Subject: Tray delivery robots for public canteens and care homes

We buy for hospitals, care homes and town hall canteens. Serving staff are short, so we are putting out a tender for indoor robots that carry meals on trays to the tables. We expect to call off about 2,000 a year. We want a mid-priced machine: reliability counts as much as price.

Each robot has four trays of 10 kg each. A tray needs at least 380 x 350 mm of level surface and must take jugs 160 mm tall, loaded from either side. Trays should stand between 0.3 and 1.15 m above the floor, for people in wheelchairs. The robot must show diners which tray is theirs and notice when it has been emptied. It carries two screens: a portrait one of at least 13 inches for menus and notices, and a touch screen of at least 9 inches for staff.

Our aisles are 750 mm wide, and it must turn round in them. Its storage bay allows 550 x 650 mm and 1,450 mm of height. It may weigh 75 kg at most. It should travel at 1 m/s and stop within 1 m without spilling soup. The buildings have indoor ramps of up to 10 degrees, 20 mm door sills and 35 mm lift gaps. It must see people, chair legs and table tops.

It works ten hours between charges and recharges within five. The wall docks are a separate lot: two level contacts, 92 and 132 mm above the floor, 29.4 V, up to 7 A. The robot's contacts must be dead away from the dock.

Anyone must be able to stop it with one button. With a flat battery it must stay put on a ramp, yet one person must be able to wheel it away. Drinks will be spilled on it, and it is wiped down daily.

Our own technicians do the repairs with hand tools. They must be able to change the battery without lifting or tipping the robot.

---

## Loads from the ramp

I plan for 66 kg, or 106 kg with four full trays. On 10 degrees the slope pulls with 106 x 9.81 x sin 10° = 181 N. Rolling resistance of about 2% brings that to 201 N.

| At each drive wheel, radius 82.5 mm | Needed | Available |
|---|---|---|
| Climbing | 201 x 0.0825 / 2 = 8.3 N m | 9 N m rated, 20 peak |
| Standing without power | 180.6 x 0.0825 / 2 = 7.4 N m | 10 N m spring-applied brake |
| Speed | 1 m/s | 140 rpm, 1.21 m/s |

The loaded centre of mass lies about 0.46 m up. Facing down the ramp it moves 81 mm forward, and a stop at 1 m/s² adds 48 mm. The front casters touch the floor at least 163 mm ahead of the axle, so the controlled stop is set at 1 m/s². Down the full ramp the drive brakes with at most 9 N m a wheel, which leaves about 0.5 m/s², or 0.25 m from 0.5 m/s.

## Main choices

| Question | Chosen | Weighed | Why it loses |
|---|---|---|---|
| Where to drive | Two wheels in the middle, four casters; turns in a 670 mm circle | Axle 150 mm further back | The chin swings through 950 mm; the aisle is 750 |
| Holding the wheels | Sprung arms linked to the front casters | Wheels fixed to the floor plate | At the foot of a 10 degree ramp they hang about 15 mm in the air |
| Holding the trays | Column in front, post behind, both sides open | Trays cantilevered from the column | 10 kg at the far lip bends the same two rails 11 mm; held at both ends they sag 0.7 mm |
| Covers | Moulded ABS | Thermoformed sheet | Screw bosses and wells would have to be made separately and bonded in |

## Keeping both tyres on the floor

Each drive wheel sits on a trailing arm, pivoted 88 mm ahead of the axle and 123 mm up. A link ties it to the front caster's arm, so the caster rises two thirds of what the wheel sinks. At the ramp's foot the wheel must sink about 11.3 mm, and its 8 degrees of travel give 11.9.

The link also makes tyre load grow with payload: about 325 N empty and 430 N full for the pair, still to be tested. A 100 N spring, 50 mm from the pivot, adds 5 N m. Rubber buffers end the travel. A gas-loaded damper over each front caster's seat holds the nose up when braking.

If both tyres carried the whole loaded robot, each would take 520 N. The arm's face is 56.5 mm from the tyre's middle, which gives 29 N m and about 85 MPa in the hollow, flatted 16 mm axle. A sideways skid at a friction of 0.6 raises that to about 160 MPa. The axle's steel, and its fatigue life at the notched shoulder, have still to be had from the motor's maker.

## Base, lidar gap and tower

Three plates are stacked on pillars. The floor plate is 8 mm steel and the two above are 6 mm aluminium, which keeps the weight low. Between the upper two is an open slot for the lidar. The pillars there stand behind the lidar, which leaves it about 230 degrees of forward view. A depth camera in the front pod looks up for table tops, and one under the head looks down. A floor camera and two ultrasonic rangers cover the near field.

The tower is two welded frames of 20 x 30 x 2 steel tube. Two 30 x 30 x 3 channels run from foot to foot and are bolted through into the gap pillars, so the thin deck plate doesn't have to hold the tower fore and aft. I estimate 8 Hz fully loaded, clear of the 3.4 to 4.3 Hz at which drinks slosh; that has yet to be measured.

Each tray rests on two 16 x 10 aluminium rails. With 10 kg in the middle they see 98 x 396 / 4 / 533 = 18 MPa. With it along one side, 190 mm out, the nearer rail takes 218 N and sees about 81 MPa, a third of the 240 at which 6061-T6 yields. The top tray is bolted at both ends and ties the frames. The lower three are bolted to the column and slide on pins at the post, so welding scatter doesn't strain them.

The column's flat front is 276 mm wide and takes a 15.6 inch portrait screen, whose glass is 215 mm wide. The 10.1 inch touch screen leans back 35.5 degrees on the head. Light bars in each tray's sides show whose meal it is, and a sensor in the column looks across each tray.

## Pieces, materials and processes

| Pieces | Material | Process at 2,000 a year | What it asks of the shape |
|---|---|---|---|
| Floor, middle and deck plates | Steel S235; aluminium 5052 | Laser, drill, tap | Flat, every hole square to the sheet |
| Pillars | Free-cutting steel | Turned | Round, threaded ends |
| Suspension stands, caster arms | Steel S235 | Laser-cut plate, sawn tube bosses, welded | Pivot bores reamed in line after welding |
| Drive arms | Aluminium 6061 | Milled from 45 x 25 bar | One arm fits left and right |
| Tower frames, sills | Steel S235 | Sawn, drilled; feet laser cut; frames welded | Vents in closed tubes |
| Battery and camera brackets | Galvanised steel, 2 mm | Laser, bent | Inside radius of one thickness |
| Covers and trays | ABS; V0 grade for the battery door | Injection moulded | Mostly 3 mm walls, 2.5 in trays; draft |
| Light lenses | Opal PC | Injection moulded | 1.8 mm thick |
| Camera windows, head fascia | Acrylic | Laser | Flat |

## Power, stopping and leads

The dock's 29.4 V suits seven lithium cells in series. A 25 Ah pack holds 648 Wh, and nine tenths of it at a mean 55 W lasts 10.6 hours. With the electronics at their rated 41 W instead of a mean 31, it lasts 583 / 65 = 9.0. Charging at 7 A, with 1.2 A going to the electronics, takes 22.5 / 5.8 = 3.9 hours plus the slow tail. A diode keeps the contact bars dead off the dock.

Two stop buttons are wired in series. The one on the head is 1.29 m up, 90 mm over the usual wheelchair reach of about 1.2 m, so a second sits on the column's front, beside the chin camera, at 1.03 m. Each has two contacts: one drops the drive's supply, the other its enable. Either starts a controlled stop, after which the brakes close. Two pull knobs in the back open the brakes by cable and lock there, so a dead robot can be wheeled away.

Bought complete are the hub motors with brakes, casters, dampers, battery, servo drive, computers, screens and sensors. Trunk cables cross the lidar gap behind the scanner and climb the column's uprights; those for the service socket and rear buttons climb the post. Motor leads and brake cables hang in loops that take up the arms' swing.

Spills on the deck drain onto the base cap, which has no vents. Kerbs stand round the pillar, cable and lidar holes.

## Building and repairing it

Each suspension side is built on the bench and dowelled to the floor plate. Electronics, skirt, middle plate, cap, deck and tower follow. The wired trays go on from the bottom up, and the column and post shells close the tower. The battery slides out through the rear door after its retainer is unscrewed.

The skirt is one seamless tub. Wheels and computer are therefore reached by dropping it with the robot raised, once the battery door and release knobs are off. That spares the base side joints, but stays open until the service stand below is worked out.

## Check against the brief

| Target | Verdict |
|---|---|
| 550 x 650 x 1,450 mm | Met: 490 x 579 x 1,290 |
| 75 kg | Met: 66 kg |
| Turning in 750 mm | Met: 670 mm |
| Four trays, 10 kg, 380 x 350 mm | Met: 430 x 399 mm between the lips |
| Jugs 160 mm tall, from the side | Met: 178 mm over the side lip |
| Trays at 0.3 to 1.15 m | Met: 381 to 1,002 mm |
| Tray shown, emptying noticed | Fitted; sensing to be tested |
| Screens of 13 and 9 inches | Met: 15.6 and 10.1 |
| 1 m/s; stop within 1 m | Met on the level: 1.21 m/s; 1.21² / 2 = 0.73 m. Ramps are driven at 0.5 m/s, which the buyer has yet to agree to |
| Soup stays in the bowl | To be tested; a stop tilts its surface 6 degrees and the ramp 10, so the buyer must be asked how full the bowls are |
| 10 degree ramp | Torque and brakes met. Grip needs a friction of about 0.52 to stand facing downhill and 0.61 to brake there with 9 N m a wheel (218 / 355 N), so a wet ramp is missed, and stopping on a dry one, just over a skid's 0.6, needs the new tread below and is to be tested |
| 20 mm sill | The skirt's screw heads clear it by nearly 8 mm; climbing from rest needs a friction of about 0.7 at the front casters and 0.86 at the drive wheels, over the 0.6 reckoned for a skid: missed by calculation, to be tested |
| 35 mm lift gap | Met when crossed straight: a 75 mm caster sinks 4 mm. Turning on the gap is missed: a 25 mm wide caster lying along it drops in |
| Seeing people, chair legs, table tops | To be tested ahead. In reverse no camera looks for table tops, and pillars and trunk cables shade the lidar: missed until a rear camera is added, or backing is limited to a dock kept clear |
| Ten hours; recharge in five | Ten hours not shown: 10.6 at the mean, 9.0 with everything on, less as the pack ages; it needs a larger pack or a lower measured draw. Recharge about 4, to be tested |
| Dock contacts, dead when away | Met: bars at 92 and 132 mm, behind a diode. The release knobs end less than 1 mm behind the bars, so the dock's contacts must stand proud of its face, a point to settle with the buyer |
| One stop button for anyone | Met by height in front: the lower of the two is 1.03 m up, within the usual wheelchair reach of about 1.2 m. Reaching it from a wheelchair is to be tested before release. Behind, the low one faces away and the other is too high: missed until a third is added on the post, also about 1 m up |
| Flat battery: holds, can be wheeled | Brakes met, with the same limit on grip; about 21 N to push when loaded on the level, to be tested. On the full ramp it pulls with 181 N and, its knobs locked open, runs away if let go: missed until a handle frees the brakes only while held |
| Spills and wiping | To be tested; the screw wells in deck cover and cap open upward and still need plugs |
| Battery change without lifting | Met: a 130 x 95 mm pack, a 140 x 147 mm opening |
| Repairs with hand tools | Met for what is screwed or plugged, but wheels and computer need the service stand below, which has still to be worked out: missed. Light lenses, tray sensors and both displays are bonded or taped; changing them is to be tested |
| Middle price, reliability | Not costed: parts, tooling and assembly must be priced. Service life isn't shown either, and needs an endurance run |

Two more weak spots remain. Parked empty, the robot lifts its rear casters at an estimated 34 N forward on the head and gives way at about 53 N, which comes from its sprung middle wheels. Loads pushed to the front lips also reduce tyre grip going downhill, so ramps are driven at 0.5 m/s.

## Grip, balance and lifting to put right

None of these changes, nor of those named in the table above, is in the model that follows yet. All of them hold up its release.

| Piece | What must change |
|---|---|
| Drive tyres | A tread that grips wet ramps, and links that load it more, to be worked out from measured friction. The front casters then hold the nose less |
| Dampers | They must lock while the robot stands, even without power, and the casters move outward as far as the storage bay and a 750 mm turn allow. That lifts the 53 N to at least about 80 N (66 x 9.81 x 0.163 / 1.29), short of the fifth of its weight that floor-standing office machines must bear, so a 10 degree tilt test from every side and a risk assessment must decide on release |
| Casters | Wheels wider than the 35 mm gap but no taller, as the dampers end 5 mm under the middle plate, with more room to swing and the sill's friction worked out anew. They and the drive wheels must take the sill with a run-up, to be tested with soup |
| Service stand | It must lift the robot from above the skirt, at lifting points still to be added, and keep it from tipping or dropping while the skirt is lowered and off |

design.py (build123d, millimetres) builds the pieces and their assembly, and ends with product, the parts list, where each made piece names the folder of its shop programs. Its other words: bodies: what moves as one, the first standing still; joins: how the copies of a body hold; joints: a tree, each at 0 in the pose drawn; holds_by: the pair that keeps a setting, or hand, or load; stops: copies that meet at the end of a range; loops: pins that close a linkage; followers: pushed along until they touch; rolls: how it runs on the floor; springs: their two ends; cables: drawn only; order: each copy with the way it comes from, and how far; show: about six seconds of the product at work; along: threaded on before the wire is fixed; carries: the load of its use; yearly: how many are made in a year; spec: the ratings, loads, sizes and flows of such a product; drives: what moves each axis; tools: tool points with their payload. Part 1 of 5:

FILE: design.py
"""Four-tray delivery robot with two screens. It drives toward -y; the origin lies on the floor under the middle of the drive axle."""
import math
from functools import cache

from build123d import *


SIDES = (1, -1)
CORNERS = ((1, -1), (-1, -1), (-1, 1), (1, 1))
X, Y, Z = Vector(1, 0, 0), Vector(0, 1, 0), Vector(0, 0, 1)
ON_FACE = (Align.CENTER, Align.CENTER, Align.MIN)


def sin(a):
    return math.sin(math.radians(a))


def cos(a):
    return math.cos(math.radians(a))


def tan(a):
    return math.tan(math.radians(a))


def four(x, y):
    return [(i * x, j * y) for i, j in CORNERS]


def two(x, y):
    return [(i * x, y) for i in SIDES]


# Mouldings
WALL = 3
DRAFT = 1
BLEND, INNER_BLEND = 2.5, 1.2  # edges of the base and deck shells
SEAM = 0.2  # between covers that don't seat on each other
CLEAR = {2.9: 3.4, 3: 3.4, 3.5: 4, 4: 4.5, 5: 5.5, 6: 6.6}  # clearance holes
BOSS = {2.9: (5.8, 2.3), 3.5: (7, 2.8)}  # outside and pilot for tapping screws
CLINCH = {3: (4.2, 6.3, 1.5), 4: (5.4, 7.9, 2), 6: (8.7, 11, 4)}  # self-clinching nuts: hole, body, height
WELL_D, WELL_WALL, WELL_FLOOR, WELL_HOLE = 8.2, 2, 2.5, {3.5: 4.2, 4: 5.5}  # sunk screw holes, floors

# Base: skirt, cap and lidar gap
BASE = (490, 510, 75)  # width, length, corner radius
FRONT = -BASE[1] / 2
SKIRT_Z, CAP_Z, CAP_TOP, CAP_INSET = 30, 206, 236, 17
CAP_BOTTOM = CAP_Z + 0.6
SKIRT_WINDOW, GRILLE = (110, 70, 15), (44, 3.5)  # in its floor
SKIRT_SCREWS = two(226, 95) + two(226, -109) + four(35, 236)
LIGHT_Z, LIGHT_H, LIGHT_FRONT, LIGHT_SIDE = 140, 15, 116, 110  # corner lights: their middle, their height, and the x and y at which they end
LIGHT_SEAT, LIGHT_LEDGE, LENS_T, STRIP_H = 1.5, 2, 1.8, 7  # rebate, ledge, lens and LED strip of all lights
LENS_GAP = 0.5  # round each lens, room for what is left of its gate
BOX_REACH, BOX_DEEP, BOX_WALL, BOX_BRIM, BOX_LIP = 74, 4.5, 1.6, 9.5, 1.2  # light box behind each corner lens: along each side, depth, wall, half height, lip
STRIP_REACH, STRIP_T = 68, 1.6  # its LED strip faces the lens across 4.4 of air
PORT_Z, PORT_D = 141, 16
CAP_PANEL, CAP_PANEL_H = 39, 0.8  # a raised field on the cap: how far inside the base's plan, how high
CAP_SCREWS = two(185, 32) + four(130, 190)  # a hexagon key reaches them through the gap
KERB_H, KERB_T, LIDAR_KERB_H = 6, 2, 3.5
# Standoffs under the cap
HEXAGON_STANDOFF_M = 4  # thread, major diameter
HEXAGON_STANDOFF_L = 20  # length
HEXAGON_STANDOFF_AF = 7  # width across flats
HEXAGON_STANDOFF_DEPTH = 10.0  # thread depth from each end; half of L where it runs right through
RANGER_X, RANGER_D, RANGER_H, RANGER_HOLE, RANGER_BLEND, RANGER_SUNK = 128, 27, 7, 18, 2, 2.5
POD_NOSE, POD_NOSE_Z, POD_NOSE_H, POD_SLOPE, POD_FOOT = -281, 211, 6, 30, 172
POD_THROAT, POD_APRON = (-270, 198), (-263, 175)  # y and z of the hollow under its visor, and of its apron's lower edge
POD_HALF, POD_SPLAY, POD_BACK, POD_R, POD_WALL = 69, 10, -235, 12, 2.5
POD_COVE = 7  # the cap blends into the pod's sides
POD_WINDOW, POD_WINDOW_AT, POD_OPENING = (82, 23, 2), 21, (74, 8)
POD_NOTCH, POD_NOTCH_Z = 52, 184  # in the skirt
POD_SCREW_X, POD_SCREW_Z, POD_EAR = 86, 219, (24, 14)  # its ears lie under the cap
DOOR, DOOR_Z, DOOR_OPENING = (188, 160, 8), 112, (140, 147)  # in the back: battery and fuses are changed through it
DOOR_SCREWS, DOOR_SEAT, DOOR_BOSS_D, INSERT = four(81, 55), 2.5, 10, (5, 6)  # M4 heat-set inserts in the skirt
BAR, BAR_PITCH, BAR_SCREW_X = (100, 12, 6), 40, 30  # charging contacts on the door
LUG_WINDOW, LUG_T, LUG_REACH, LUG_L = (17, 10), 0.75, 7.2, 14  # each ring terminal is screwed straight to its bar, through a window in the door
DOCK_SENSOR_AT = 52  # over the bars, it looks at the dock as the robot backs in
CHARGE_SOCKET_AT = (50, -52)  # in the door, for the cable charger
KNOBS, KNOB_D, KNOB_TRAVEL = two(155, 172), 22, 10  # x and z in the skirt's back: each pulls one brake open without power

# Deck
DECK = (464, 510, 75)
RIM_Z, RIM_BAND, RIM_TOP, RIM_INSET = 268, 289, 317, 12
COVER_TOP, COVER_EDGE, COVER_INSET = 339, 1.5, 17
COVER_BOTTOM = RIM_TOP + 0.6  # the seam takes up the scatter of the deck plate's thickness
RIM_SCREWS, DRAINS, DRAIN_D = four(180, 130) + two(180, 0), four(205, 65), 6
COVER_SCREWS = four(130, 60)

# Front column and head
COLUMN_HALF, COLUMN_FLAT, COLUMN_BEVEL = 155, 138, 12  # half width, half width of the flat front, depth of the bevel
COLUMN_SEAM, COLUMN_EDGE, COLUMN_BACK = -229, -226, -203
SIDE_DRAFT = 0.6
FLARE_Z, FLARE_R = 620, 750  # column and post widen on this arc
BEVEL_ROWS = [(280, 214, -243, 42), (330, 198, -243, 45), (370, 186, -249, 50), (410, 173, -253, 50), (450, 160, -255, 43), (500, 148, -255, 37), (560, 140.5, -255, 35)]  # z, x and y of the bevel's front edge, its angle
CHIN, HEAD_LEAN, CHIN_SLOPE, HEAD_TOP = (-305, 1088), 35.5, 29, 1265
HEAD_SEAM = [(COLUMN_SEAM, 1135), (-155, 1235.5), (-40, 1241.5)]
HEAD_REAR = [(175, -106), (45, -72)]  # x and y of the overhang's peaked end
LINER_KNEE, LINER_CROOK, LINER_R = 1106, (-139, 1222), 200
LINER_BEVEL, LINER_DEPTH = 0.9, 15  # slope of the bevel, and its depth under the head
COLUMN_SCREWS = two(140, 430) + two(118, 645) + two(118, 936) + two(118, 1045)  # x, z
HEAD_SCREWS, HEAD_SEAT = two(110, 1175), -215
SHELL_SEAT = 238  # |y| at which the liners' wells meet the shells' bosses
PANEL, PANEL_Z, PANEL_GLASS = (215, 377), 779.5, 2  # 15.6 inch portrait screen
PANEL_MODULE, PANEL_DRIVER, PANEL_DRIVER_AT = (205.3, 350.7, 3.5), (56, 86, 6.5), -25  # narrow-border module, and its video board in a window of the pocket
PANEL_DEEP, PANEL_LEDGE = 9, 3.8
GATE_HOLE, PANEL_GATE = 16, 40  # the shell is gated behind the screen, and the stub is drilled out
PANEL_R, PANEL_TAPE_T, PANEL_TAPE_W = 3, 0.8, 3.5  # foam tape lets glass and shell grow apart with heat
CHIN_SLOT, CHIN_SLOT_AT, CHIN_WINDOW, CHIN_WINDOW_T = (80, 8), -26, (90, 25, 4), 1.5
CHIN_SHIFT = -WALL / tan(CHIN_SLOPE)  # the slot runs level through the sloping wall, and comes out this far back
CHIN_CAMERA_GAP = 3  # to the window; bracket, liner and shell stray 1.6 in all
CASE, CASE_AT, CASE_H, CASE_T, CASE_WALL = (250, 174), 111, 24, 16, 2.5  # head screen: size, place on the face, height over it
CASE_WINDOW, PEDESTAL = (228, 141), (200, 124)
CASE_PIP = (95, 5, 3)  # x, diameter, height
BEZEL_SCREWS, CASE_SCREWS, ANDROID_SCREWS = four(100, 80.5), four(82, 45), four(55, 35)
PLUG_WINDOW, PLUG_WINDOW_AT = (96, 36), -14  # in case and shell: the Android board is plugged from inside the head
CASE_GATE, CASE_GATE_HOLE = 20, 8  # the case's gate mark is drilled out, so that its seat is flat
FASCIA_T, FASCIA_HALF, FASCIA_MARGIN = 1.5, 128, 8
HOUSING, HOUSING_AT, HOUSING_LEAN, HOUSING_WALL = (94, 20, 16), 14, 22, 1.8  # camera on the head
HOUSING_SCREW_X, LENS_D, LENS_Z, HOUSING_LEAD_HOLE = 34, 7, 10, 8  # screws and the hole for the camera's plug
STOP_AT, STOP_HOLE = 82, 16.2  # IEC 60947-5-1, 16 mm mounting
LOW_STOP_AT = (-85, 250.5)  # a second one on the column's front, from the portrait screen's middle: 1.03 m up, for people in wheelchairs
STOP_HEAD, STOP_HEAD_H, STOP_RISE, STOP_TRAVEL = 22, 14, 22, 3.5
FLUTES, FLUTE_R, FLUTE_DEEP = 12, 3, 0.5  # the grip for twisting it free

# Rear post
POST_HALF, POST_FACE, POST_SEAM, POST_BEVEL = 97, 209, 228, 13
POST_APEX, POST_ROOF, POST_APEX_R, POST_SHOULDER_R = 1148, 30, 45, 40
POST_SCREWS = [(0, 1118)] + two(76, 1081) + two(76, 936) + two(76, 645) + two(80, 540)
SERVICE, SERVICE_Z, SERVICE_SCREW_X, USB_NOSE = (44, 32, 5), 673, 14, (17, 9)  # pocket of the service socket
BUTTON_X, BUTTON_Z, BUTTON_HOLE = 22, 630, 16.2  # power and brake release

# Trays; a tray's own z = 0 is the middle of its light bars
TRAY, TRAY_Y = (450, 406, 58), 2  # 430 x 400 between the lips
TRAY_FIRST, TRAY_PITCH = 379, 207
TRAY_Z = [TRAY_FIRST + k * TRAY_PITCH for k in range(4)]
TRAY_BOTTOM, TRAY_FLOOR, TRAY_RIM, TRAY_WALL = -13, 2, 4, 2.5
END_LIP, SIDE_LIP, SIDE_LIP_T = (111, 161, 27), (100, 131, 13), 10  # half length at top and at foot, height
TRAY_PIP, TRAY_DIMPLES = (150, 16, 3), [(0, 184)] + two(12, 184) + two(6, 176)
TRAY_LIGHT = (194, 15)
TRAY_RIBS_Y, TRAY_RIBS_X, RIB_T, RIB_H = (-120, -60, 0, 60, 120, 165), (0, 110, -110, 165, -165), 1.5, 7
TRAY_SCREWS = four(190, 90) + four(135, 180)
RAIL, RAIL_L, RAIL_X, RAIL_SCREW_Y, RAIL_LEAD_Y = (16, 10), 396, 55, 90, -150
RAIL_Z = TRAY_FLOOR - TRAY_WALL - RAIL[1] / 2
SENSOR_AT, SENSOR_HOLE = 45, 12  # each looks from the column across its tray, this far above it
LED_BAR, LEAD_HOLE = (180, 8, 1.6), 12

FLOOR, FLOOR_T = (466, 486, 63), 8  # steel; the skirt's light boxes pass its edge
MIDDLE, DECK_PLATE, PLATE_T = (464, 476, 62), (440, 490, 62), 6  # aluminium, which keeps the weight low
PORT_NOTCH = (26, 17)  # lets the port camera pass when the skirt is dropped
PILLAR_D, PILLAR_L, PILLARS = 16, 155, two(75, -125) + two(100, 112)
GAP_PILLAR_D, GAP_PILLAR_L = 20, 78
FLOOR_Z = SKIRT_Z + WALL
FLOOR_TOP = FLOOR_Z + FLOOR_T
MIDDLE_Z = FLOOR_TOP + PILLAR_L
MIDDLE_TOP = MIDDLE_Z + PLATE_T
DECK_Z = MIDDLE_TOP + GAP_PILLAR_L
DECK_TOP = DECK_Z + PLATE_T
END_THREAD, END_DRILL = 16, 20  # M6 in the ends of pillars
TRUNK_HOLES, GROMMET_HOLE, GROMMET_BORE = two(50, -50), 25, 20  # the largest plug that passes is 14.5 across its corners
HAND_WINDOW, HAND_WINDOW_Y = (110, 80, 15), -116  # in the middle plate: a hand reaches the computer's sockets through it

# Drive wheels
WHEEL_D, WHEEL_W, TRACK = 165, 45, 390  # 6.5 inch hub motor
AXLE_Z, AXLE_D, AXLE_FLATS = WHEEL_D / 2, 16, 14
WHEEL_NOTCHES = [(166, -96, 82), (145, -62, 48), (90, -26, 18)]  # for tyre, brake and arm: from this x outward, between these y
CLAMP, CLAMP_R, CLAMP_SCREWS = (42, 44, 12), 4, four(12, 15)  # it bears on the axle's flat, 0.5 clear of the arm

# Casters; the front ones stand on arms, the rear ones on brackets
FRONT_CASTER, REAR_CASTER, CASTER_OPENING, CASTER_SWING = (145, -185), (151, 175), 130, 2  # the front openings lie back by the arms' swing
CASTERS = two(*FRONT_CASTER) + two(*REAR_CASTER)[::-1]
CASTER_D, CASTER_W, CASTER_H, CASTER_TRAIL = 75, 25, 100, 22
CASTER_PLATE, CASTER_PT, CASTER_SCREWS = 62, 2.5, four(24, 24)
BRACKET_T, BRACKET_SPAN, BRACKET_REACH, BRACKET_TOP_W, BRACKET_FOOT_W = 4, 66, 94, 68, 38
BRACKET_SCREWS, BRACKET_HOLE, BRACKET_R, BRACKET_TURN = four(85, 10), 7, 9, 38
CASTER_PLACES = [Pos(x, y) * Rot(0, 0, -BRACKET_TURN * i * (j > 0)) for (x, y), (i, j) in zip(CASTERS, CORNERS)]
FRONT_OPENINGS = two(FRONT_CASTER[0], FRONT_CASTER[1] + CASTER_SWING)

# Suspension. On each side a link ties the drive wheel's trailing arm to the front caster's leading arm, so that the two share their load: the caster
# rises two thirds of what the wheel sinks. The tyres carry 325 N empty and 430 N with 40 kg. The pivot lies low, so that braking leaves them 355 N on 10 degrees and
# driving doesn't jack the body up. Loaded on 10 degrees it needs a friction of 0.38 uphill, 0.52 to stand facing downhill and 0.61 to brake there with 9 N m a wheel.
ARM_X, ARM, ARM_NOSE, ARM_L, ARM_SLOPE, AXLE_RISE = 116, (45, 25), 14, 97, 28, 6  # drive arm: middle, bar, pivot to end and to axle, and the axle over the bar's middle
BUMP, DROOP = 8, 8  # degrees; the crest and the foot of a 10 degree ramp take 7.2 and 7.6
LINK_AT, LINK_L, LINK_LEAN, LINK_T, LINK_R = 40, 40, 9, 8, 11
CASTER_PIVOT_Z, WEB_T, WEB_R, WEB_KNEE, WEB_TIP, ARM_BOSS_D = 66, 8, 17, (-160, 78), 88, 22  # caster arm
SEAT_T, SEAT_MARGIN, SEAT_BACK, SEAT_LAP = 6, 3, -120, 4  # its seat: round the caster's plate, rear edge, and over the web
CHEEK_T, CHEEK_GAP, CHEEK_HALF, BRIDGE = 6, 47.5, 18, (36, 5)  # a welded stand carries both pivots, reamed in line
STAND_FOOT, STAND_SCREWS, STAND_DOWELS, DOWEL = (100, 46, 6), four(40, 15), two(40, 0), (5, 12)
PIVOT_SCREW, LINK_SCREW = (12, 60), (10, 10)  # shoulder screws, ISO 7379
PIVOT_BUSH, LINK_BUSH, BUSH_T = (12, 12, 20), (10, 9, 18), 1  # bore, length, flange; they are sold oversize for an H7 seat
BUFFER_D, BUFFER_H, REBOUND_AT, REBOUND_GAP = 25, 20, -133, 6.2
# A gas-loaded damper stands over each caster's seat. It gives way slowly to a step or a ramp, and holds the nose up within 2 degrees in a locked stop on the level.
# Its gas carries the nose down a 10 degree ramp when the load has slid forward on the trays.
DAMPER_AT, DAMPER_D, DAMPER_L, DAMPER_ROD, DAMPER_STROKE, DAMPER_GAP, DAMPER_NUT = -180, 20, 65, 6, 16, 1, (24, 6)
DAMPER_BUTTON = (12, 3, 40)  # on its rod: diameter, height, radius of the dome
# 4.2 N/mm and 100 N as fitted: 5 N m that presses the wheel down and keeps the front caster light
SPRING_D, SPRING_WIRE, SPRING_COILS, SPRING_FREE, SPRING_L, SPRING_AT, SPRING_SUNK = 34, 2.5, 3, 53, 29, 50, 3
ARM_UP = Vector(0, sin(ARM_SLOPE), cos(ARM_SLOPE))
ARM_WAY = ARM_UP.cross(X)
PIVOT = Vector(0, 0, AXLE_Z) - ARM_WAY * ARM_L - ARM_UP * AXLE_RISE
CASTER_PIVOT = Vector(0, PIVOT.Y, CASTER_PIVOT_Z)
LINK_TOP, LINK_WAY = PIVOT + ARM_WAY * LINK_AT, Vector(0, sin(LINK_LEAN), -cos(LINK_LEAN))
LINK_FOOT = LINK_TOP + LINK_WAY * LINK_L
ARM_INSIDE, SPRING_SEAT, STAND_TOP = ARM_X - ARM[0] / 2, ARM[1] / 2 - SPRING_SUNK, FLOOR_TOP + STAND_FOOT[2]
STANDS = [Pos(i * ARM_X, PIVOT.Y, FLOOR_TOP) for i in SIDES]

# Battery and electrics
SHEET_T = 2  # brackets, bent at an inside radius of one thickness
BATTERY, BATTERY_Y, PULL_LOOP, PULL_LOOP_Z = (130, 190, 95), 125, (70, 14, 20), 12  # just inside the door, with nothing behind it but its retainer
PAD, PAD_R, PAD_SQUEEZED = (50, 20, 3), 5, 2  # on the retainer: it holds the battery forward, and doesn't drag as that slides
STRAP_W, STRAP_REACH, STRAP_TAB, STRAP_SCREWS = 148, 88, (60, 26, 20), four(79, 45)  # the tab's width, and its heights in front and behind
STRAP_SPAN, STRAP_END, STRAP_H = BATTERY[0] / 2 + 1, BATTERY[1] / 2, BATTERY[2] + 1
RETAINER, RETAINER_SCREWS, RETAINER_PAD_AT = (60, 48), two(20, 17), -11  # screwed to the rear tab from the door's side
POWER_BOARD, POWER_SCREWS, BOARD_T, STANDOFF_L = (120, 150), four(52, 68), 1.6, 8
POWER_Z = FLOOR_TOP + STRAP_H + STANDOFF_L
LIGHT_BOARD, LIGHT_SCREWS, LIGHT_BOARD_Z, LIGHT_BOSS_H = (80, 76), four(35, 33), 938, 6  # on the liner, its sockets toward the column's open front
DRIVE, DRIVE_Y, COMPUTER, COMPUTER_Y, BAY_SCREWS = (104, 88, 34), -18, (104, 88, 52), -172, four(59, 30)
LIDAR_Y, LIDAR_D, LIDAR_H, LIDAR_SCREWS = -192, 60, 62, four(19, 19)  # in the gap
CAMERA, CAMERA_SCREW_X, POD_CAMERA_SUNK = (90, 25, 25), 22.5, 4  # depth cameras
SPEAKERS, SPEAKER_CUT, SPEAKER_SCREWS = two(120, 75), 46, four(21, 21)  # they speak down through the floor
FAN_Y, FAN_CUT, FAN_SCREWS = -95, 57, four(25, 25)  # it blows out through the floor, and air comes in past the wheels
POD_BRACKET_SCREWS, POD_BRACKET_END, POD_TONGUE, POD_TAB = two(50, -212), -204, 46, (78, 94, 226)
LEAD_HOLES, PLUG_HOLE = two(62, -180), 16  # the USB C plugs of lidar and cameras, 13.2 across their corners, pass their plates

# Column and post frames, one weldment used twice; its own y = 0 is the uprights' middle
TUBE, TUBE_WALL, FRAME_TOP = (20, 30), 2, 1085
# Two steel sills run from foot to foot, and are bolted through the feet's toes into the gap pillars: they, not the deck plate, hold the tower fore and aft.
SILL, SILL_X, SILL_END, SILL_HOLE = (30, 30, 3), 90, 12, 7.5  # channel: width, height, wall; its end beyond the uprights' middle
FOOT, FOOT_Y, TOE, TOE_SCREW_Y = (212, 66, 8), 16, (32, 104), 90  # a toe's width and end
FOOT_SCREWS, SILL_SCREWS, TOE_SCREWS = two(50, 38), two(SILL_X, -3), two(SILL_X, TOE_SCREW_Y)
CROSSBAR_Z = (500, 880)
# A tray is set down on four welded pegs, which enter notches in its ends. Its rails are bolted to the column's pegs. The top tray's are bolted to the post's too,
# and tie the two frames; the lower ones end 2 short of the post's pegs, and slide in them on headless pins with 0.6 of play all round.
PEG_D, PEG_L, PEG_BORE, RAIL_PLAY = 10, 14, 6.2, 2
TOP_PEG_L = PEG_L + RAIL_PLAY / 2
TRAY_PIN = (5, 20, 6)  # ISO 2342: diameter, length, thread
LINER_SCREWS = [(i * RAIL_X, z + 14) for z in (TRAY_Z[0], TRAY_Z[3]) for i in SIDES]
HEAD_BRACKET_W, HEAD_BRACKET_Z, HEAD_BRACKET_SCREWS = 130, 1012, two(RAIL_X, 1025) + two(RAIL_X, 1065)
TIE_Z, TIE_W, TIE_T, TIE_HEAD, TIE_ROOM = (450, 700, 950), 3.6, 1.2, (4.6, 6.4, 6.2), 5.2  # they hold the trunks to the column's uprights
# Rivet nuts in the uprights
RIVET_NUT_D = 4  # thread
RIVET_NUT_BODY = 5.9  # body diameter
RIVET_NUT_HEAD = 9  # head diameter
RIVET_NUT_HT = 1  # head thickness
RIVET_NUT_L = 11  # whole length before setting
RIVET_NUT_TL = 4.5  # threaded length, at the far end
RIVET_NUT_NECK = 4.7  # bore of the thin-walled neck
RIVET_NUT_HOLE, FRAME_SEAT = 6, TUBE[1] / 2 + RIVET_NUT_HT
FRAME_Z = DECK_TOP + FOOT[2]
FRAME_OFF = RAIL_L / 2 + PEG_L + TUBE[1] / 2
COLUMN_Y, POST_Y = TRAY_Y - FRAME_OFF, TRAY_Y + FRAME_OFF + RAIL_PLAY
FRAMES = [Pos(0, COLUMN_Y), Pos(0, POST_Y) * Rot(0, 0, 180)]
MID_Y, HALF_SPAN = (POST_Y + COLUMN_Y) / 2, (POST_Y - COLUMN_Y) / 2
GAP_PILLARS = [(x, MID_Y + y) for x, y in four(SILL_X, HALF_SPAN - TOE_SCREW_Y)]

# Slanted faces that carry things
BROW = CHIN[0] + (HEAD_TOP - CHIN[1]) * tan(HEAD_LEAN)
FACE = Plane((0, *CHIN), X, (0, -cos(HEAD_LEAN), sin(HEAD_LEAN)))
SCREEN = Plane(FACE.from_local_coords((0, CASE_AT)), X, FACE.z_dir)
JAW = Plane((0, *CHIN), X, (0, -sin(CHIN_SLOPE), -cos(CHIN_SLOPE)))
SLOT = Plane(JAW.from_local_coords((0, CHIN_SLOT_AT)), X, JAW.z_dir)
ROOF = Plane((0, BROW, HEAD_TOP), X, (0, -sin(DRAFT), cos(DRAFT)))
LENS = Plane((0, LENS_Z * tan(HOUSING_LEAN) - HOUSING[1] / 2, LENS_Z), X, (0, -cos(HOUSING_LEAN), sin(HOUSING_LEAN)))
POD_FACE = Plane((0, POD_NOSE + POD_WINDOW_AT * cos(POD_SLOPE), POD_NOSE_Z + POD_WINDOW_AT * sin(POD_SLOPE)), X, (0, -sin(POD_SLOPE), cos(POD_SLOPE)))
RANGERS = [Plane((i * RANGER_X, FRONT + CAP_INSET / 2, (CAP_BOTTOM + CAP_TOP) / 2), X, (0, CAP_BOTTOM - CAP_TOP, CAP_INSET)) for i in SIDES]
PORT = Plane((0, FRONT + (CAP_Z - PORT_Z) * tan(DRAFT), PORT_Z), X, (0, -cos(DRAFT), -sin(DRAFT)))
DOCK = Plane((0, -FRONT, DOOR_Z), -X, Y)
KNOB_PLANES = [Plane((x, -FRONT - (CAP_Z - z) * tan(DRAFT), z), -X, (0, cos(DRAFT), -sin(DRAFT))) for x, z in KNOBS]


# ---------------------------------------------------------------- shapes that several pieces use

def facing(at, way):
    """A place whose z points that way."""
    return Plane(at, z_dir=way).location


def placed(places, points):
    """Where the points of a pattern come to lie in plan."""
    return [tuple((place * Pos(*p)).position)[:2] for place in places for p in points]


def inward(points, t):
    """A counter-clockwise polygon with each side moved in by t."""
    moved = []
    for a, b, c in zip(points[-1:] + points, points, points[1:] + points[:1]):
        m, n = (Z.cross(Vector(q) - Vector(p)).normalized() for p, q in ((a, b), (b, c)))
        v = Vector(b) + (m + n) * (t / (1 + m.dot(n)))
        moved.append((v.X, v.Y))
    return moved


def mirrored(points):
    """A whole outline from its right half."""
    return list(points) + [(-x, y) for x, y in reversed(points) if x]


def polygon(points, rounds=()):
    """rounds: (number of the corner, radius)."""
    with BuildSketch() as outline:
        Polygon(*points, align=None)
        for k, r in rounds:
            fillet(outline.vertices().sort_by_distance((*points[k], 0))[0], r)
    return outline.sketch


def lofted(*sections, ruled=True):
    """A solid through (plane, sketch) sections."""
    with BuildPart() as body:
        loft([(plane * outline).face() for plane, outline in sections], ruled=ruled)
    return body.part


def prism(plane, outline, start, end):
    with BuildPart() as body:
        extrude((plane.offset(start) * outline).face(), amount=end - start, dir=plane.z_dir)
    return body.part


def rounded(width, length, r):
    with BuildSketch() as outline:
        RectangleRounded(width, length, r)
    return outline.sketch


def oblong(length, width):
    with BuildSketch() as outline:
        SlotOverall(length, width)
    return outline.sketch


def slab(plan, *rows, on=Plane.XY):
    """A solid through rounded rectangles; a row is a height and how far it lies inside the plan."""
    return lofted(*[(on.offset(z), rounded(plan[0] - 2 * t, plan[1] - 2 * t, plan[2] - t)) for z, t in rows])


def blended(solid, end, r):
    """With its lowest (0) or highest (-1) edge rounded."""
    with BuildPart() as body:
        add(solid)
        fillet(body.edges().group_by(Axis.Z)[end], r)
    return body.part


def pin(at, way, d, length, draft=0):
    """A round pin from a point, widening by its draft."""
    with BuildPart() as body:
        with Locations(facing(at, way)):
            if draft:
                Cone(d / 2, d / 2 + length * tan(draft), length, align=ON_FACE)
            else:
                Cylinder(d / 2, length, align=ON_FACE)
    return body.part


def wells(seats, way, depth, bore=WELL_D):
    """Outsides of sunk screw holes, from the points where they seat."""
    return [pin(at, way, bore + 2 * WELL_WALL, depth, DRAFT / 1.5) for at in seats]


def well_bores(seats, way, depth, screw, bore=WELL_D, hole=0):
    return [p for at in seats for p in (pin(Vector(at) + way * WELL_FLOOR, way, bore, depth, DRAFT / 1.5), pin(Vector(at) - way, way, hole or WELL_HOLE[screw], WELL_FLOOR + 2))]


def bosses(tips, way, length, screw):
    return [pin(at, way, BOSS[screw][0], length, DRAFT / 1.5) for at in tips]


def pilots(tips, way, depth, screw):
    return [pin(Vector(at) - way, way, BOSS[screw][1] + 0.12, depth + 1, -DRAFT / 1.8) for at in tips]


def rib(a, b, root, tip, t=RIB_T):
    """An upright rib from a to b in plan, between two heights."""
    a, b = Vector(a), Vector(b)
    place, thin = Plane((a + b) / 2, b - a, Z), 2 * abs(tip - root) * tan(DRAFT / 1.5)
    ends = [[(i * ((b - a).length - less) / 2, j * (t - less) / 2) for i, j in CORNERS[::-1]] for less in (0, thin)]
    return lofted((place.offset(root), polygon(ends[0])), (place.offset(tip), polygon(ends[1])))


def across(y):
    """The plane at y, with x and z as its own axes."""
    return Plane.XZ.offset(-y)


# ---------------------------------------------------------------- base shells

@cache
def skirt_body(t=0, bottom=SKIRT_Z, top=CAP_Z):
    return slab(BASE, *[(z, t + (CAP_Z - z) * tan(DRAFT)) for z in (bottom, top)])


def light_way(corner, less=0, side=LIGHT_SIDE):
    """All that lies at a corner light's height between its two round ends."""
    i, j = corner
    with BuildPart() as way:
        add(prism(Plane((i * (LIGHT_FRONT + 150), 0, LIGHT_Z), X, Y * j), oblong(300 - 2 * less, LIGHT_H - 2 * less), 20, 400))
        add(prism(Plane((0, j * (side + 150), LIGHT_Z), Y, X * i), oblong(300 - 2 * less, LIGHT_H - 2 * less), 20, 400), mode=Mode.INTERSECT)
    return way.part


def light_slot(corner):
    """Rebate and opening for a corner light."""
    with BuildPart() as slot:
        add(light_way(corner) - skirt_body(LIGHT_SEAT))
        add(light_way(corner, LIGHT_LEDGE) - skirt_body(WALL + 1))
    return slot.part


DOOR_SEATS = [DOCK.from_local_coords((*p, DOOR_SEAT)) for p in DOOR_SCREWS]


def door_holes():
    """The opening behind the battery door, and the holes for its inserts."""
    return [prism(DOCK, rounded(*DOOR_OPENING, 4), -2 * WALL - 1, 30)] + [pin(at + Y, -Y, INSERT[0], 10) for at in DOOR_SEATS]


def port_hole():
    return pin(PORT.origin + Y * (WALL + 1), -Y, PORT_D, 64)


def knob_holes():
    return [pin(plane.origin - Y * (WALL + 1), Y, BUTTON_HOLE, 64) for plane in KNOB_PLANES]


def pod_notch():
    return prism(across(FRONT), polygon(mirrored([(POD_NOTCH, POD_NOTCH_Z), (POD_NOTCH + 2, CAP_Z + 2)])), -WALL - 3, 3)


def wheel_notches(notches, outside):
    with BuildSketch() as room:
        for x, front, back in notches:
            with Locations(*two((x + outside) / 2, (front + back) / 2)):
                RectangleRounded(outside - x, back - front, 6)
    return room.sketch


def make_skirt():
    with BuildPart() as skirt:
        add(blended(skirt_body(), 0, BLEND))
        add([pin(at, -Y, DOOR_BOSS_D, 7, DRAFT) for at in DOOR_SEATS])
        add(blended(skirt_body(WALL, FLOOR_Z, CAP_Z + 1), 0, INNER_BLEND), mode=Mode.SUBTRACT)
        with BuildSketch(Plane.XY.offset(SKIRT_Z)):  # its floor lies under the floor plate
            tips = placed(CASTER_PLACES[2:], BRACKET_SCREWS) + placed(STANDS, STAND_SCREWS)
            for points, d in ((CASTERS[2:], CASTER_OPENING), (FRONT_OPENINGS, CASTER_OPENING - 2), (PILLARS, 14), (tips, 9), (SKIRT_SCREWS, CLEAR[4] + 1)):
                with Locations(*points):
                    Circle(d / 2)
            add(wheel_notches(WHEEL_NOTCHES[:2], TRACK - WHEEL_NOTCHES[0][0]))
            with Locations((0, DRIVE_Y), (0, COMPUTER_Y)):  # the floor plate cools drive and computer through these
                RectangleRounded(*SKIRT_WINDOW)
            with Locations(*SPEAKERS, (0, FAN_Y)):
                with GridLocations(0, 2 * GRILLE[1], 1, 7):
                    SlotOverall(*GRILLE)
        extrude(amount=WALL, mode=Mode.SUBTRACT)
        add([light_slot(corner) for corner in CORNERS] + door_holes() + knob_holes() + [port_hole(), pod_notch()], mode=Mode.SUBTRACT)
    return skirt.part


def make_corner_light():
    """An opal lens that lies in the skirt's rebate."""
    with BuildPart() as light:
        add(light_way(CORNERS[0], LENS_GAP) & skirt_body(LIGHT_SEAT - LENS_T))
        add(skirt_body(LIGHT_SEAT), mode=Mode.SUBTRACT)
    return light.part


def make_corner_light_right():
    with BuildPart() as light:
        add(make_corner_light())
        mirror(about=Plane.YZ, mode=Mode.REPLACE)
    return light.part


def round_corner(section, reach=0):
    """A section of (radius, z) that runs through a quarter turn about z, symmetric to y, and straight on by reach at both ends."""
    start = Plane((0, 0, 0), X + Y, X - Y)
    with BuildPart() as body:
        revolve((start * polygon(section)).face(), Axis.Z, 90)
        if reach:
            leg = prism(start, polygon(section), 0, reach)
            add([leg, leg.mirror(Plane.YZ)])
    return body.part


BOX_R = BASE[2] - (CAP_Z - LIGHT_Z) * tan(DRAFT) - WALL  # the skirt's inner face at the lights' height
BOX_FLOOR, BOX_MOUTH, BOX_TAPER = BOX_R - BOX_DEEP, LIGHT_H / 2 - LIGHT_LEDGE - 0.1, 0.15


def make_light_box():
    """A white channel whose brim is bonded inside the skirt. The LED strip sticks on its floor, and two lips find the opening."""
    back, inside = BOX_R - BOX_WALL, BOX_MOUTH - BOX_WALL
    halves = [[(BOX_FLOOR, j * (inside - BOX_TAPER)), *[(BOX_R + j * z * tan(DRAFT), j * z) for z in (inside, BOX_BRIM - BOX_TAPER)],
               (back, j * BOX_BRIM), (back, j * BOX_MOUTH), (BOX_FLOOR - BOX_WALL, j * (BOX_MOUTH - BOX_TAPER))] for j in SIDES]
    lip = [(BOX_R - 0.5, inside + BOX_TAPER), (BOX_R + BOX_LIP, inside + 2 * BOX_TAPER), (BOX_R + BOX_LIP, BOX_MOUTH - BOX_TAPER), (BOX_R - 0.5, BOX_MOUTH)]
    wedge = prism(Plane.XY, polygon(mirrored([(BOX_R, 0), (0, 2 * BOX_R)])), -BOX_BRIM, BOX_BRIM)
    with BuildPart() as box:
        add(round_corner(halves[0] + halves[1][::-1], BOX_REACH))
        add([round_corner([(r, j * z) for r, z in lip][::j]) & wedge for j in SIDES])
    return box.part


def make_corner_strip():
    return round_corner([(BOX_FLOOR + STRIP_T / 2 + r, z) for r, z in four(STRIP_T / 2, STRIP_H / 2)[::-1]], STRIP_REACH)


@cache
def lid_body(plan, bottom, top, edge, inset, t=0):
    """A lid with a sloping edge, t under its outer face."""
    slope = (inset - edge) / (top - bottom)
    return slab(plan, *[(z, edge + (z - bottom) * slope + t * math.hypot(1, slope)) for z in (bottom - bool(t), top - t)])


def lid_lip(plan, z, root=2):
    """The lip that centres a lid in the wall below it."""
    with BuildPart() as lip:
        add(slab(plan, (z - 4, WALL + 0.6), (z + root, WALL + 0.4)))
        add(slab(plan, (z - 5, WALL + 2.2), (z + root + 1, WALL + 2.4)), mode=Mode.SUBTRACT)
    return lip.part


CAP_SHAPE = (BASE, CAP_BOTTOM, CAP_TOP, 0, CAP_INSET)
COVER_SHAPE = (DECK, COVER_BOTTOM, COVER_TOP, COVER_EDGE, COVER_INSET)
CAP_SEAT = MIDDLE_TOP + HEXAGON_STANDOFF_L
CAP_SEATS = [(*p, CAP_SEAT) for p in CAP_SCREWS]
COVER_SEATS = [(*p, DECK_TOP) for p in COVER_SCREWS]
M4_WELL = 10


def pod_plan(grow=0, back=POD_BACK):
    return polygon(mirrored([(POD_HALF + grow + (y - POD_NOSE) * tan(POD_SPLAY), y) for y in (POD_NOSE - 10, back)]))


def pod_bay():
    """The cap's notch for the pod."""
    return lofted((Plane.XY.offset(CAP_Z - 5), pod_plan(0.3, POD_BACK + 0.3)), (Plane.XY.offset(CAP_TOP + 1), pod_plan(0.9, POD_BACK + 0.9)))


def pod_coves():
    def section(y, z):
        x = POD_HALF + 0.6 + (y - POD_NOSE) * tan(POD_SPLAY)
        centre = x + POD_COVE * (1 / cos(POD_SPLAY) - tan(POD_SPLAY))
        with BuildSketch() as cove:
            add(polygon([(x - 3, y + 1), (x - 3, y - 0.6 * POD_COVE), (centre - 1, y - 0.6 * POD_COVE), (centre - 1, y + 1)]))
            with Locations((centre, y - POD_COVE)):
                Circle(POD_COVE, mode=Mode.SUBTRACT)
        return Plane.XY.offset(z), cove.sketch

    with BuildPart() as coves:
        add(lofted(section(FRONT, CAP_BOTTOM), section(FRONT + CAP_INSET, CAP_TOP)))
        split(bisect_by=POD_FACE.offset(-1), keep=Keep.BOTTOM)
        mirror(about=Plane.YZ)
    return coves.part


KERBED = [(GAP_PILLARS, GAP_PILLAR_D + 2, KERB_H), (TRUNK_HOLES, GROMMET_HOLE, KERB_H)]


def kerbs(holes, z):
    """Collars round holes in a wall whose top lies at z."""
    return [pin((*p, z - 1), Z, d + 2 * KERB_T + 0.6, high + 1, -DRAFT) for points, d, high in holes for p in points]


def kerb_bores(holes, z):
    return [pin((*p, z - WALL - 1), Z, d, high + WALL + 2, DRAFT) for points, d, high in holes for p in points]


def make_base_cap(drilled=True):
    holes, field = KERBED + [([(0, LIDAR_Y)], LIDAR_D + 2, LIDAR_KERB_H)], CAP_TOP + CAP_PANEL_H
    with BuildPart() as cap:
        add(blended(lid_body(*CAP_SHAPE), -1, BLEND))
        add([slab(BASE, (CAP_TOP - 1, CAP_PANEL - 0.5), (field, CAP_PANEL)), pod_coves()])
        add(blended(lid_body(*CAP_SHAPE, WALL), -1, INNER_BLEND), mode=Mode.SUBTRACT)
        add(slab(BASE, (CAP_TOP - WALL - 1, CAP_PANEL + WALL - 0.5), (field - WALL, CAP_PANEL + WALL)), mode=Mode.SUBTRACT)
        add([lid_lip(BASE, CAP_Z + 1, 3.5)] + wells(CAP_SEATS, Z, CAP_TOP - CAP_SEAT - 1, M4_WELL) + kerbs(holes, CAP_TOP))
        add(well_bores(CAP_SEATS, Z, 40, 4, M4_WELL) + kerb_bores(holes, CAP_TOP), mode=Mode.SUBTRACT)
        add(pod_bay(), mode=Mode.SUBTRACT)
        if drilled:
            with Locations(*RANGERS):
                Cylinder(RANGER_HOLE / 2, 2 * WALL + 2, mode=Mode.SUBTRACT)
    return cap.part


@cache
def pod_body(t=0):
    crest = POD_NOSE + (CAP_TOP - 0.5 - POD_NOSE_Z) / tan(POD_SLOPE)
    foot = (FRONT + 50, POD_APRON[1] - (FRONT + 50 - POD_APRON[0]) * tan(POD_SPLAY))
    side = [(POD_NOSE, POD_NOSE_Z), (POD_NOSE, POD_NOSE_Z - POD_NOSE_H), POD_THROAT, POD_APRON, foot, (foot[0], CAP_TOP + 1), (crest, CAP_TOP - 0.5)]

    def front(y):
        half, low = POD_HALF + (y - POD_NOSE) * tan(POD_SPLAY), POD_FOOT + (FRONT - y) * tan(POD_SPLAY)
        return polygon(inward(mirrored([(half - 5, low), (half, CAP_Z - 4), (half, 260)]), t), [(k, POD_R - t) for k in (0, 5)])

    with BuildPart() as body:
        add(prism(Plane.YZ, polygon(inward(side, t), [(0, 4 - t), (1, 4 - t), (2, 10 + t), (3, 5 - t)]), -100, 100))
        add(lofted(*[(across(y), front(y)) for y in (POD_NOSE - 2, FRONT + 52)]), mode=Mode.INTERSECT)
    return body.part


def behind_pod():
    """The skirt's face and the cap's notch, which the pod ends on."""
    return prism(Plane.YZ, polygon([(FRONT + 1.6, 100), (-100, 100), (-100, 300), (POD_BACK, 300), (POD_BACK, CAP_Z + 1.5), (FRONT - SEAM, CAP_Z + 0.4)]), -150, 150)


def pod_opening():
    return prism(Plane(POD_FACE.from_local_coords((0, -1.5)), X, -Y), oblong(*POD_OPENING), -14, 14)


POD_SEATS = [(i * POD_SCREW_X, POD_BACK, POD_SCREW_Z) for i in SIDES]


def make_sensor_pod():
    with BuildPart() as pod:
        add(pod_body())
        with BuildSketch(across(POD_BACK)):
            with Locations(*two(POD_SCREW_X + (POD_EAR[1] - POD_EAR[0]) / 2, POD_SCREW_Z)):
                RectangleRounded(*POD_EAR, 3)
            with Locations(*two(POD_SCREW_X, POD_SCREW_Z)):
                Circle(CLEAR[3.5] / 2, mode=Mode.SUBTRACT)
        extrude(amount=POD_WALL)
        add([pod_body(POD_WALL), behind_pod(), pod_opening()], mode=Mode.SUBTRACT)
    return pod.part


def make_pod_window():
    with BuildPart() as window:
        with BuildSketch():
            SlotOverall(*POD_WINDOW[:2])
        extrude(amount=POD_WINDOW[2])
    return window.part


@cache
def door_body(t=0):
    return slab((*DOOR[:2], 8), (-4 - bool(t), t), (DOOR[2] - t, t + 0.5))


def behind_door():
    """The skirt's sloping face, which the door's rim follows."""
    return DOCK.to_local_coords(skirt_body(-SEAM, -50, 300))


BAR_SCREWS = four(BAR_SCREW_X, BAR_PITCH / 2)
DOOR_WELLS = [(*p, DOOR_SEAT) for p in DOOR_SCREWS]


def make_battery_door():
    with BuildPart() as door:
        add(door_body())
        chamfer(door.edges().group_by(Axis.Z)[-1], 1)
        add([door_body(WALL), behind_door()], mode=Mode.SUBTRACT)
        add(wells(DOOR_WELLS, Z, DOOR[2] - DOOR_SEAT - 1, M4_WELL))
        add(well_bores(DOOR_WELLS, Z, DOOR[2], 4, M4_WELL, CLEAR[4]), mode=Mode.SUBTRACT)
        with Locations(*[(*p, DOOR[2]) for p in BAR_SCREWS]):
            Hole(CLEAR[4] / 2, WALL + 1)
        with BuildSketch(Plane.XY.offset(DOOR[2])):
            with Locations((0, DOCK_SENSOR_AT), CHARGE_SOCKET_AT):
                Circle(BUTTON_HOLE / 2)
            with Locations(*[(j * (LUG_WINDOW[0] - LUG_WINDOW[1]) / 2, j * BAR_PITCH / 2) for j in SIDES]):
                SlotOverall(*LUG_WINDOW)
        extrude(amount=-WALL, mode=Mode.SUBTRACT)
    return door.part


# ---------------------------------------------------------------- deck

@cache
def rim_body(t=0):
    half = [(DECK[0] / 2 - inset, z) for z, inset in ((RIM_Z, RIM_INSET), (RIM_BAND, 0.5), (RIM_TOP + t + bool(t), 0))]
    return slab(DECK, *[(z, DECK[0] / 2 - x) for x, z in inward(mirrored(half), t)[:3]])


def column_cut():
    # The front of the rim's band belongs to the column's shell, with a seam on the crease
    return prism(Plane.YZ, polygon([(FRONT - 9, RIM_BAND), (COLUMN_SEAM + SEAM, RIM_BAND), (COLUMN_SEAM + 1, RIM_TOP + 9), (FRONT - 9, RIM_TOP + 9)]), -300, 300)


def make_deck_rim():
    tips = [(*p, DECK_Z) for p in RIM_SCREWS]
    with BuildPart() as rim:
        add(blended(rim_body(), 0, BLEND))
        add([blended(rim_body(WALL), 0, INNER_BLEND), column_cut()], mode=Mode.SUBTRACT)
        add(bosses(tips, -Z, DECK_Z - RIM_Z - 1, 3.5) + kerbs(KERBED, RIM_Z + WALL))
        add(pilots(tips, -Z, DECK_Z - RIM_Z - WALL, 3.5) + kerb_bores(KERBED, RIM_Z + WALL), mode=Mode.SUBTRACT)
        with BuildSketch(Plane.XY.offset(RIM_Z)):  # what runs in drips out here, onto the cap's closed top
            with Locations(*DRAINS):
                Circle(DRAIN_D / 2)
        extrude(amount=WALL, mode=Mode.SUBTRACT)
    return rim.part


def cover_cuts():
    """Where column and post stand in the deck cover."""
    def plans(g):
        front = mirrored([(300, FRONT - 9), (300, COLUMN_SEAM + 0.5 + g), (105 + g, COLUMN_SEAM + 0.5 + g), (105 + g, COLUMN_BACK - 5 + g)])
        return front, mirrored([(RAIL_X + 15 + g, POST_FACE + 5 - g), (RAIL_X + 15 + g, 9 - FRONT)])
    cuts = [lofted((Plane.XY.offset(RIM_TOP - 6), polygon(a)), (Plane.XY.offset(COVER_TOP + 1), polygon(b))) for a, b in zip(plans(0), plans(1.6))]
    room = (PEG_D + 2, 2 * TOP_PEG_L + 2, 2)  # the tray pegs pass as the cover is lowered
    return cuts + [slab(room, (RIM_TOP, 0), (COVER_TOP + 1, -1.3), on=Plane(p)) for p in placed(FRAMES, two(RAIL_X, TUBE[1] / 2))]

def make_deck_cover():
    with BuildPart() as cover:
        add(blended(lid_body(*COVER_SHAPE), -1, BLEND))
        add(blended(lid_body(*COVER_SHAPE, WALL), -1, INNER_BLEND), mode=Mode.SUBTRACT)
        add([lid_lip(DECK, RIM_TOP, 2.4)] + wells(COVER_SEATS, Z, COVER_TOP - DECK_TOP - 1, M4_WELL))
        add(well_bores(COVER_SEATS, Z, 60, 4, M4_WELL) + cover_cuts(), mode=Mode.SUBTRACT)
    return cover.part


# ---------------------------------------------------------------- column and head

def flared(half, t, crown, rounds=()):
    """Outline from the front, t inside that half width: it flares toward the deck and ends in the points of crown."""
    centre, r, foot = half + FLARE_R, FLARE_R + t, RIM_Z
    low = (centre - math.sqrt(r ** 2 - (FLARE_Z - foot) ** 2), foot)
    upper = mirrored([(half - t, FLARE_Z)] + crown)
    with BuildSketch() as outline:
        with BuildLine():
            Line((-low[0], foot), low)
            RadiusArc(low, upper[0], r)
            Polyline(*upper)
            RadiusArc(upper[-1], (-low[0], foot), r)
        make_face()
        for at, radius in rounds:
            fillet(outline.vertices().sort_by_distance((*at, 0))[0], radius)
    return outline.sketch


@cache
def column_body(t=0):
    """The white outside of column and head, t under its face; it runs on behind the seam."""
    angle = math.degrees(math.atan2(COLUMN_BEVEL, COLUMN_HALF - COLUMN_FLAT))

    def bevel(z, x, y, a):
        return Plane.XY.offset(z), polygon(mirrored([(x + (to - y) / tan(a) - t / sin(a), to) for to in (FRONT - 5, COLUMN_SEAM + 9)]))

    waist = [bevel(z, COLUMN_FLAT, FRONT, angle) for z in (FLARE_Z, CHIN[1] + 32)]
    side = [(-215, CHIN[1] - 90 * tan(CHIN_SLOPE)), (0, CHIN[1] - 90 * tan(CHIN_SLOPE)), (0, HEAD_TOP - BROW * tan(DRAFT)), (BROW, HEAD_TOP), CHIN]
    flat, run = COLUMN_FLAT - t * tan(angle / 2), 2 * (COLUMN_HALF - COLUMN_FLAT)
    head = [(Plane.YZ.offset(x), polygon(inward(side, t + more))) for x, more in ((-flat - run, 2 * COLUMN_BEVEL), (-flat, 0), (flat, 0), (flat + run, 2 * COLUMN_BEVEL))]
    widths = [(y, t - (y - COLUMN_SEAM) * tan(SIDE_DRAFT)) for y in (-330, -30)]
    with BuildPart() as body:
        add([lofted(*[bevel(*row) for row in BEVEL_ROWS], waist[0], ruled=False), lofted(*waist)])
        add(slab(DECK, (RIM_Z, t), (HEAD_TOP, t)), mode=Mode.INTERSECT)
        add(lofted(*head))
        add(lofted(*[(across(y), flared(COLUMN_HALF, less, [(COLUMN_HALF - less, 1300)])) for y, less in widths]), mode=Mode.INTERSECT)
    return body.part


def head_plan(t=0):
    return prism(Plane.XY, polygon(inward(mirrored([(300, -400), (300, HEAD_REAR[0][1]), *HEAD_REAR]), t)), 200, 1400)


@cache
def before_seam():
    """All that lies on the white side of the column's seam."""
    return prism(Plane.YZ, polygon([(-400, RIM_BAND + SEAM), (COLUMN_SEAM, RIM_BAND + SEAM), *HEAD_SEAM, (HEAD_SEAM[-1][0], 1350), (-400, 1350)]), -300, 300) & head_plan()


COLUMN_SEATS = [(x, -SHELL_SEAT, z) for x, z in COLUMN_SCREWS]
HEAD_SEATS = [(x, HEAD_SEAT, z) for x, z in HEAD_SCREWS]
ROOF_HOLES = [((0, STOP_AT), STOP_HOLE), ((0, HOUSING_AT + 2), HOUSING_LEAD_HOLE)] + [(p, CLEAR[2.9]) for p in two(HOUSING_SCREW_X, HOUSING_AT + 1.5)]
PANEL_PLANE = Plane((0, FRONT, PANEL_Z), X, -Y)
SHELL_HOLES = [(ROOF, ROOF_HOLES), (SCREEN, [(p, CLEAR[3.5]) for p in CASE_SCREWS]), (PANEL_PLANE, [(LOW_STOP_AT, STOP_HOLE)])]
SHELL_GATE = PANEL_PLANE.from_local_coords((0, PANEL_GATE, -PANEL_DEEP))


def shell_windows():
    """For the Android board's plugs and the portrait screen's video board."""
    plugs = prism(Plane(SCREEN.from_local_coords((0, PLUG_WINDOW_AT)), X, -Y), rounded(PLUG_WINDOW[0], PLUG_WINDOW[1] * cos(HEAD_LEAN), 4), -20, 20)
    video = prism(Plane(PANEL_PLANE.from_local_coords((0, PANEL_DRIVER_AT)), X, -Y), rounded(PANEL_DRIVER[0] + 6, PANEL_DRIVER[1] + 6, 4), -PANEL_DEEP - WALL - 1, 0)
    return [plugs, video]


def chin_slot():
    return prism(Plane(SLOT.origin, X, -Y), oblong(*CHIN_SLOT), -16, 12)


@cache
def panel_pocket(t=0):
    """Rebate for the portrait screen's glass and pocket for its module, grown by t."""
    plan = (PANEL[0] + 0.6, PANEL[1] + 0.6, PANEL_LEDGE + 2)
    with BuildPart() as pocket:
        add(slab((*plan[:2], PANEL_R), (-PANEL_GLASS - PANEL_TAPE_T - t, -t), (1, -t - 0.1), on=PANEL_PLANE))
        add(slab(plan, (-PANEL_DEEP - t, PANEL_LEDGE + 0.3 - t), (0, PANEL_LEDGE - t), on=PANEL_PLANE))
    return pocket.part


def make_column_shell(drilled=True):
    with BuildPart() as room:
        add(column_body(WALL))
        add(bosses(COLUMN_SEATS, -Y, 20, 3.5) + bosses(HEAD_SEATS, -Y, 35, 3.5) + [panel_pocket(WALL)], mode=Mode.SUBTRACT)
    with BuildPart() as shell:
        add(column_body())
        add(room.part, mode=Mode.SUBTRACT)
        add(before_seam(), mode=Mode.INTERSECT)
        add([panel_pocket(), chin_slot()] + shell_windows() + pilots(COLUMN_SEATS, -Y, 14, 3.5) + pilots(HEAD_SEATS, -Y, 18, 3.5), mode=Mode.SUBTRACT)
        for plane, holes in SHELL_HOLES if drilled else ():
            add([pin(plane.from_local_coords((*p, 1)), -plane.z_dir, d, WALL + 2) for p, d in holes], mode=Mode.SUBTRACT)
        if drilled:
            add(pin(SHELL_GATE - Y, Y, GATE_HOLE, WALL + 2), mode=Mode.SUBTRACT)
    return shell.part


@cache
def liner_body(t=0):
    """The black back of column and head, t under its face; it runs on before the seam."""
    split, far = 900, 30
    back_of = lambda y, z0: [(-330, z0), (y, z0), (y, LINER_KNEE + (y - COLUMN_EDGE) * (LINER_CROOK[1] - LINER_KNEE) / (LINER_CROOK[0] - COLUMN_EDGE)), LINER_CROOK, (0, LINER_CROOK[1] - LINER_CROOK[0] * tan(DRAFT)), (0, 1400), (-330, 1400)]
    steps = [(deep - t * math.hypot(1, LINER_BEVEL), deep / LINER_BEVEL) for deep in (-9, far)]  # depth behind the edge, and in from the side
    upper = [(i * (COLUMN_HALF - less), polygon(inward(back_of(COLUMN_EDGE, split - 100), -deep), [(2, LINER_R - deep)])) for i in (-1, 1) for deep, less in steps[::-i]]
    lower = [(COLUMN_SEAM - 30, steps[0][1])] + [(COLUMN_EDGE + deep, less) for deep, less in steps]
    widths = [(y, t + (y - COLUMN_SEAM) * tan(SIDE_DRAFT)) for y in (COLUMN_SEAM - 6, -30)]
    with BuildPart() as body:
        add(lofted(*[(Plane.YZ.offset(x), outline) for x, outline in upper]))
        split_at = Plane.XY.offset(split)
        add(prism(split_at, polygon(four(400, 400)[::-1]), -300, 0), mode=Mode.SUBTRACT)
        add(lofted(*[(across(y), flared(COLUMN_HALF, less, [(COLUMN_HALF - less, split)])) for y, less in lower]))
        add(prism(Plane.YZ, polygon(inward(back_of(COLUMN_BACK - LINER_DEPTH, 200), t - LINER_DEPTH), [(2, LINER_R - LINER_DEPTH + t)]), -300, 300), mode=Mode.INTERSECT)
        add(lofted(*[(across(y), flared(COLUMN_HALF, less, [(COLUMN_HALF - less, HEAD_SEAM[0][1]), (COLUMN_HALF - less + 3.4, 1300)])) for y, less in widths]), mode=Mode.INTERSECT)
        add(head_plan(t), mode=Mode.INTERSECT)
    return body.part


def behind_seam():
    """All that lies on the black side of the column's seam."""
    return prism(Plane.YZ, polygon([(COLUMN_SEAM + SEAM, 300), (0, 300), (0, HEAD_SEAM[-1][1])] + [(y + SEAM, z - SEAM) for y, z in HEAD_SEAM[::-1]]), -300, 300)


def frame_seats(y):
    return [(x, y, z) for x, z in LINER_SCREWS]


def peg_holes(y, drop=5):
    """With room under each peg, so that a liner can come in on a slant."""
    return [prism(Plane((i * RAIL_X, y, z + RAIL_Z - drop / 2), Z, Y), oblong(PEG_D + 2 + drop, PEG_D + 2), -6, 6) for z in TRAY_Z for i in SIDES]


def liner_foot():
    """The liner stands on the deck cover and follows its slope at the corners."""
    return prism(across(0), polygon(mirrored([(300, 200), (300, COVER_TOP - 9), (214, COVER_TOP - 9), (214, RIM_TOP + 6), (202, COVER_TOP + 0.3)])), 0, 300)


LINER_SEATS = frame_seats(COLUMN_Y + FRAME_SEAT)
LINER_HOLES = [(Vector(0, COLUMN_BACK, z + up), d) for up, d in ((RAIL_Z, LEAD_HOLE), (SENSOR_AT, SENSOR_HOLE)) for z in TRAY_Z]
LIGHT_BOARD_PLANE = Plane((0, COLUMN_BACK - WALL - LIGHT_BOSS_H, LIGHT_BOARD_Z), X, -Y)


def make_column_liner(drilled=True):
    with BuildPart() as end_wall:  # closes the head's overhang under the white roof
        add(head_plan())
        add(head_plan(WALL), mode=Mode.SUBTRACT)
        add(prism(Plane.XY, polygon(mirrored([(200, -130), (200, 0)])), LINER_CROOK[1] + 8, 1300), mode=Mode.INTERSECT)
        add(column_body(WALL + 0.3), mode=Mode.INTERSECT)
    with BuildPart() as sunk:
        add(wells(COLUMN_SEATS, Y, 45) + wells(HEAD_SEATS, Y, 75) + wells(LINER_SEATS, Y, 9, M4_WELL))
        add(prism(across(-300), polygon(four(300, 1400)[::-1]), -400, 0) - liner_body(WALL / 2) - before_seam(), mode=Mode.SUBTRACT)
    with BuildPart() as liner:
        add(liner_body())
        add(liner_body(WALL), mode=Mode.SUBTRACT)
        add(behind_seam(), mode=Mode.INTERSECT)
        tips = [LIGHT_BOARD_PLANE.from_local_coords(p) for p in LIGHT_SCREWS]
        add([end_wall.part, sunk.part] + bosses(tips, Y, LIGHT_BOSS_H + 1, 2.9))
        add(well_bores(COLUMN_SEATS, Y, 60, 3.5) + well_bores(HEAD_SEATS, Y, 85, 3.5) + well_bores(LINER_SEATS, Y, 9, 4, M4_WELL), mode=Mode.SUBTRACT)
        add(peg_holes(COLUMN_BACK) + pilots(tips, Y, LIGHT_BOSS_H + 1, 2.9) + [liner_foot()], mode=Mode.SUBTRACT)
        if drilled:
            add([pin(at + Y, -Y, d, WALL + 2) for at, d in LINER_HOLES], mode=Mode.SUBTRACT)
    return liner.part


def make_chin_window():
    with BuildPart() as window:
        with BuildSketch():
            RectangleRounded(*CHIN_WINDOW)
        extrude(amount=CHIN_WINDOW_T)
    return window.part


def fascia_outline():
    (x0, y0), (x1, y1) = HEAD_REAR
    corner = y1 + (y0 - y1) * (FASCIA_HALF - x1) / (x0 - x1)
    points = mirrored([(FASCIA_HALF, 2), (FASCIA_HALF, corner - BROW - FASCIA_MARGIN), (x1, y1 - BROW - FASCIA_MARGIN)])
    return polygon(points, [(k, 6) for k in range(len(points))])
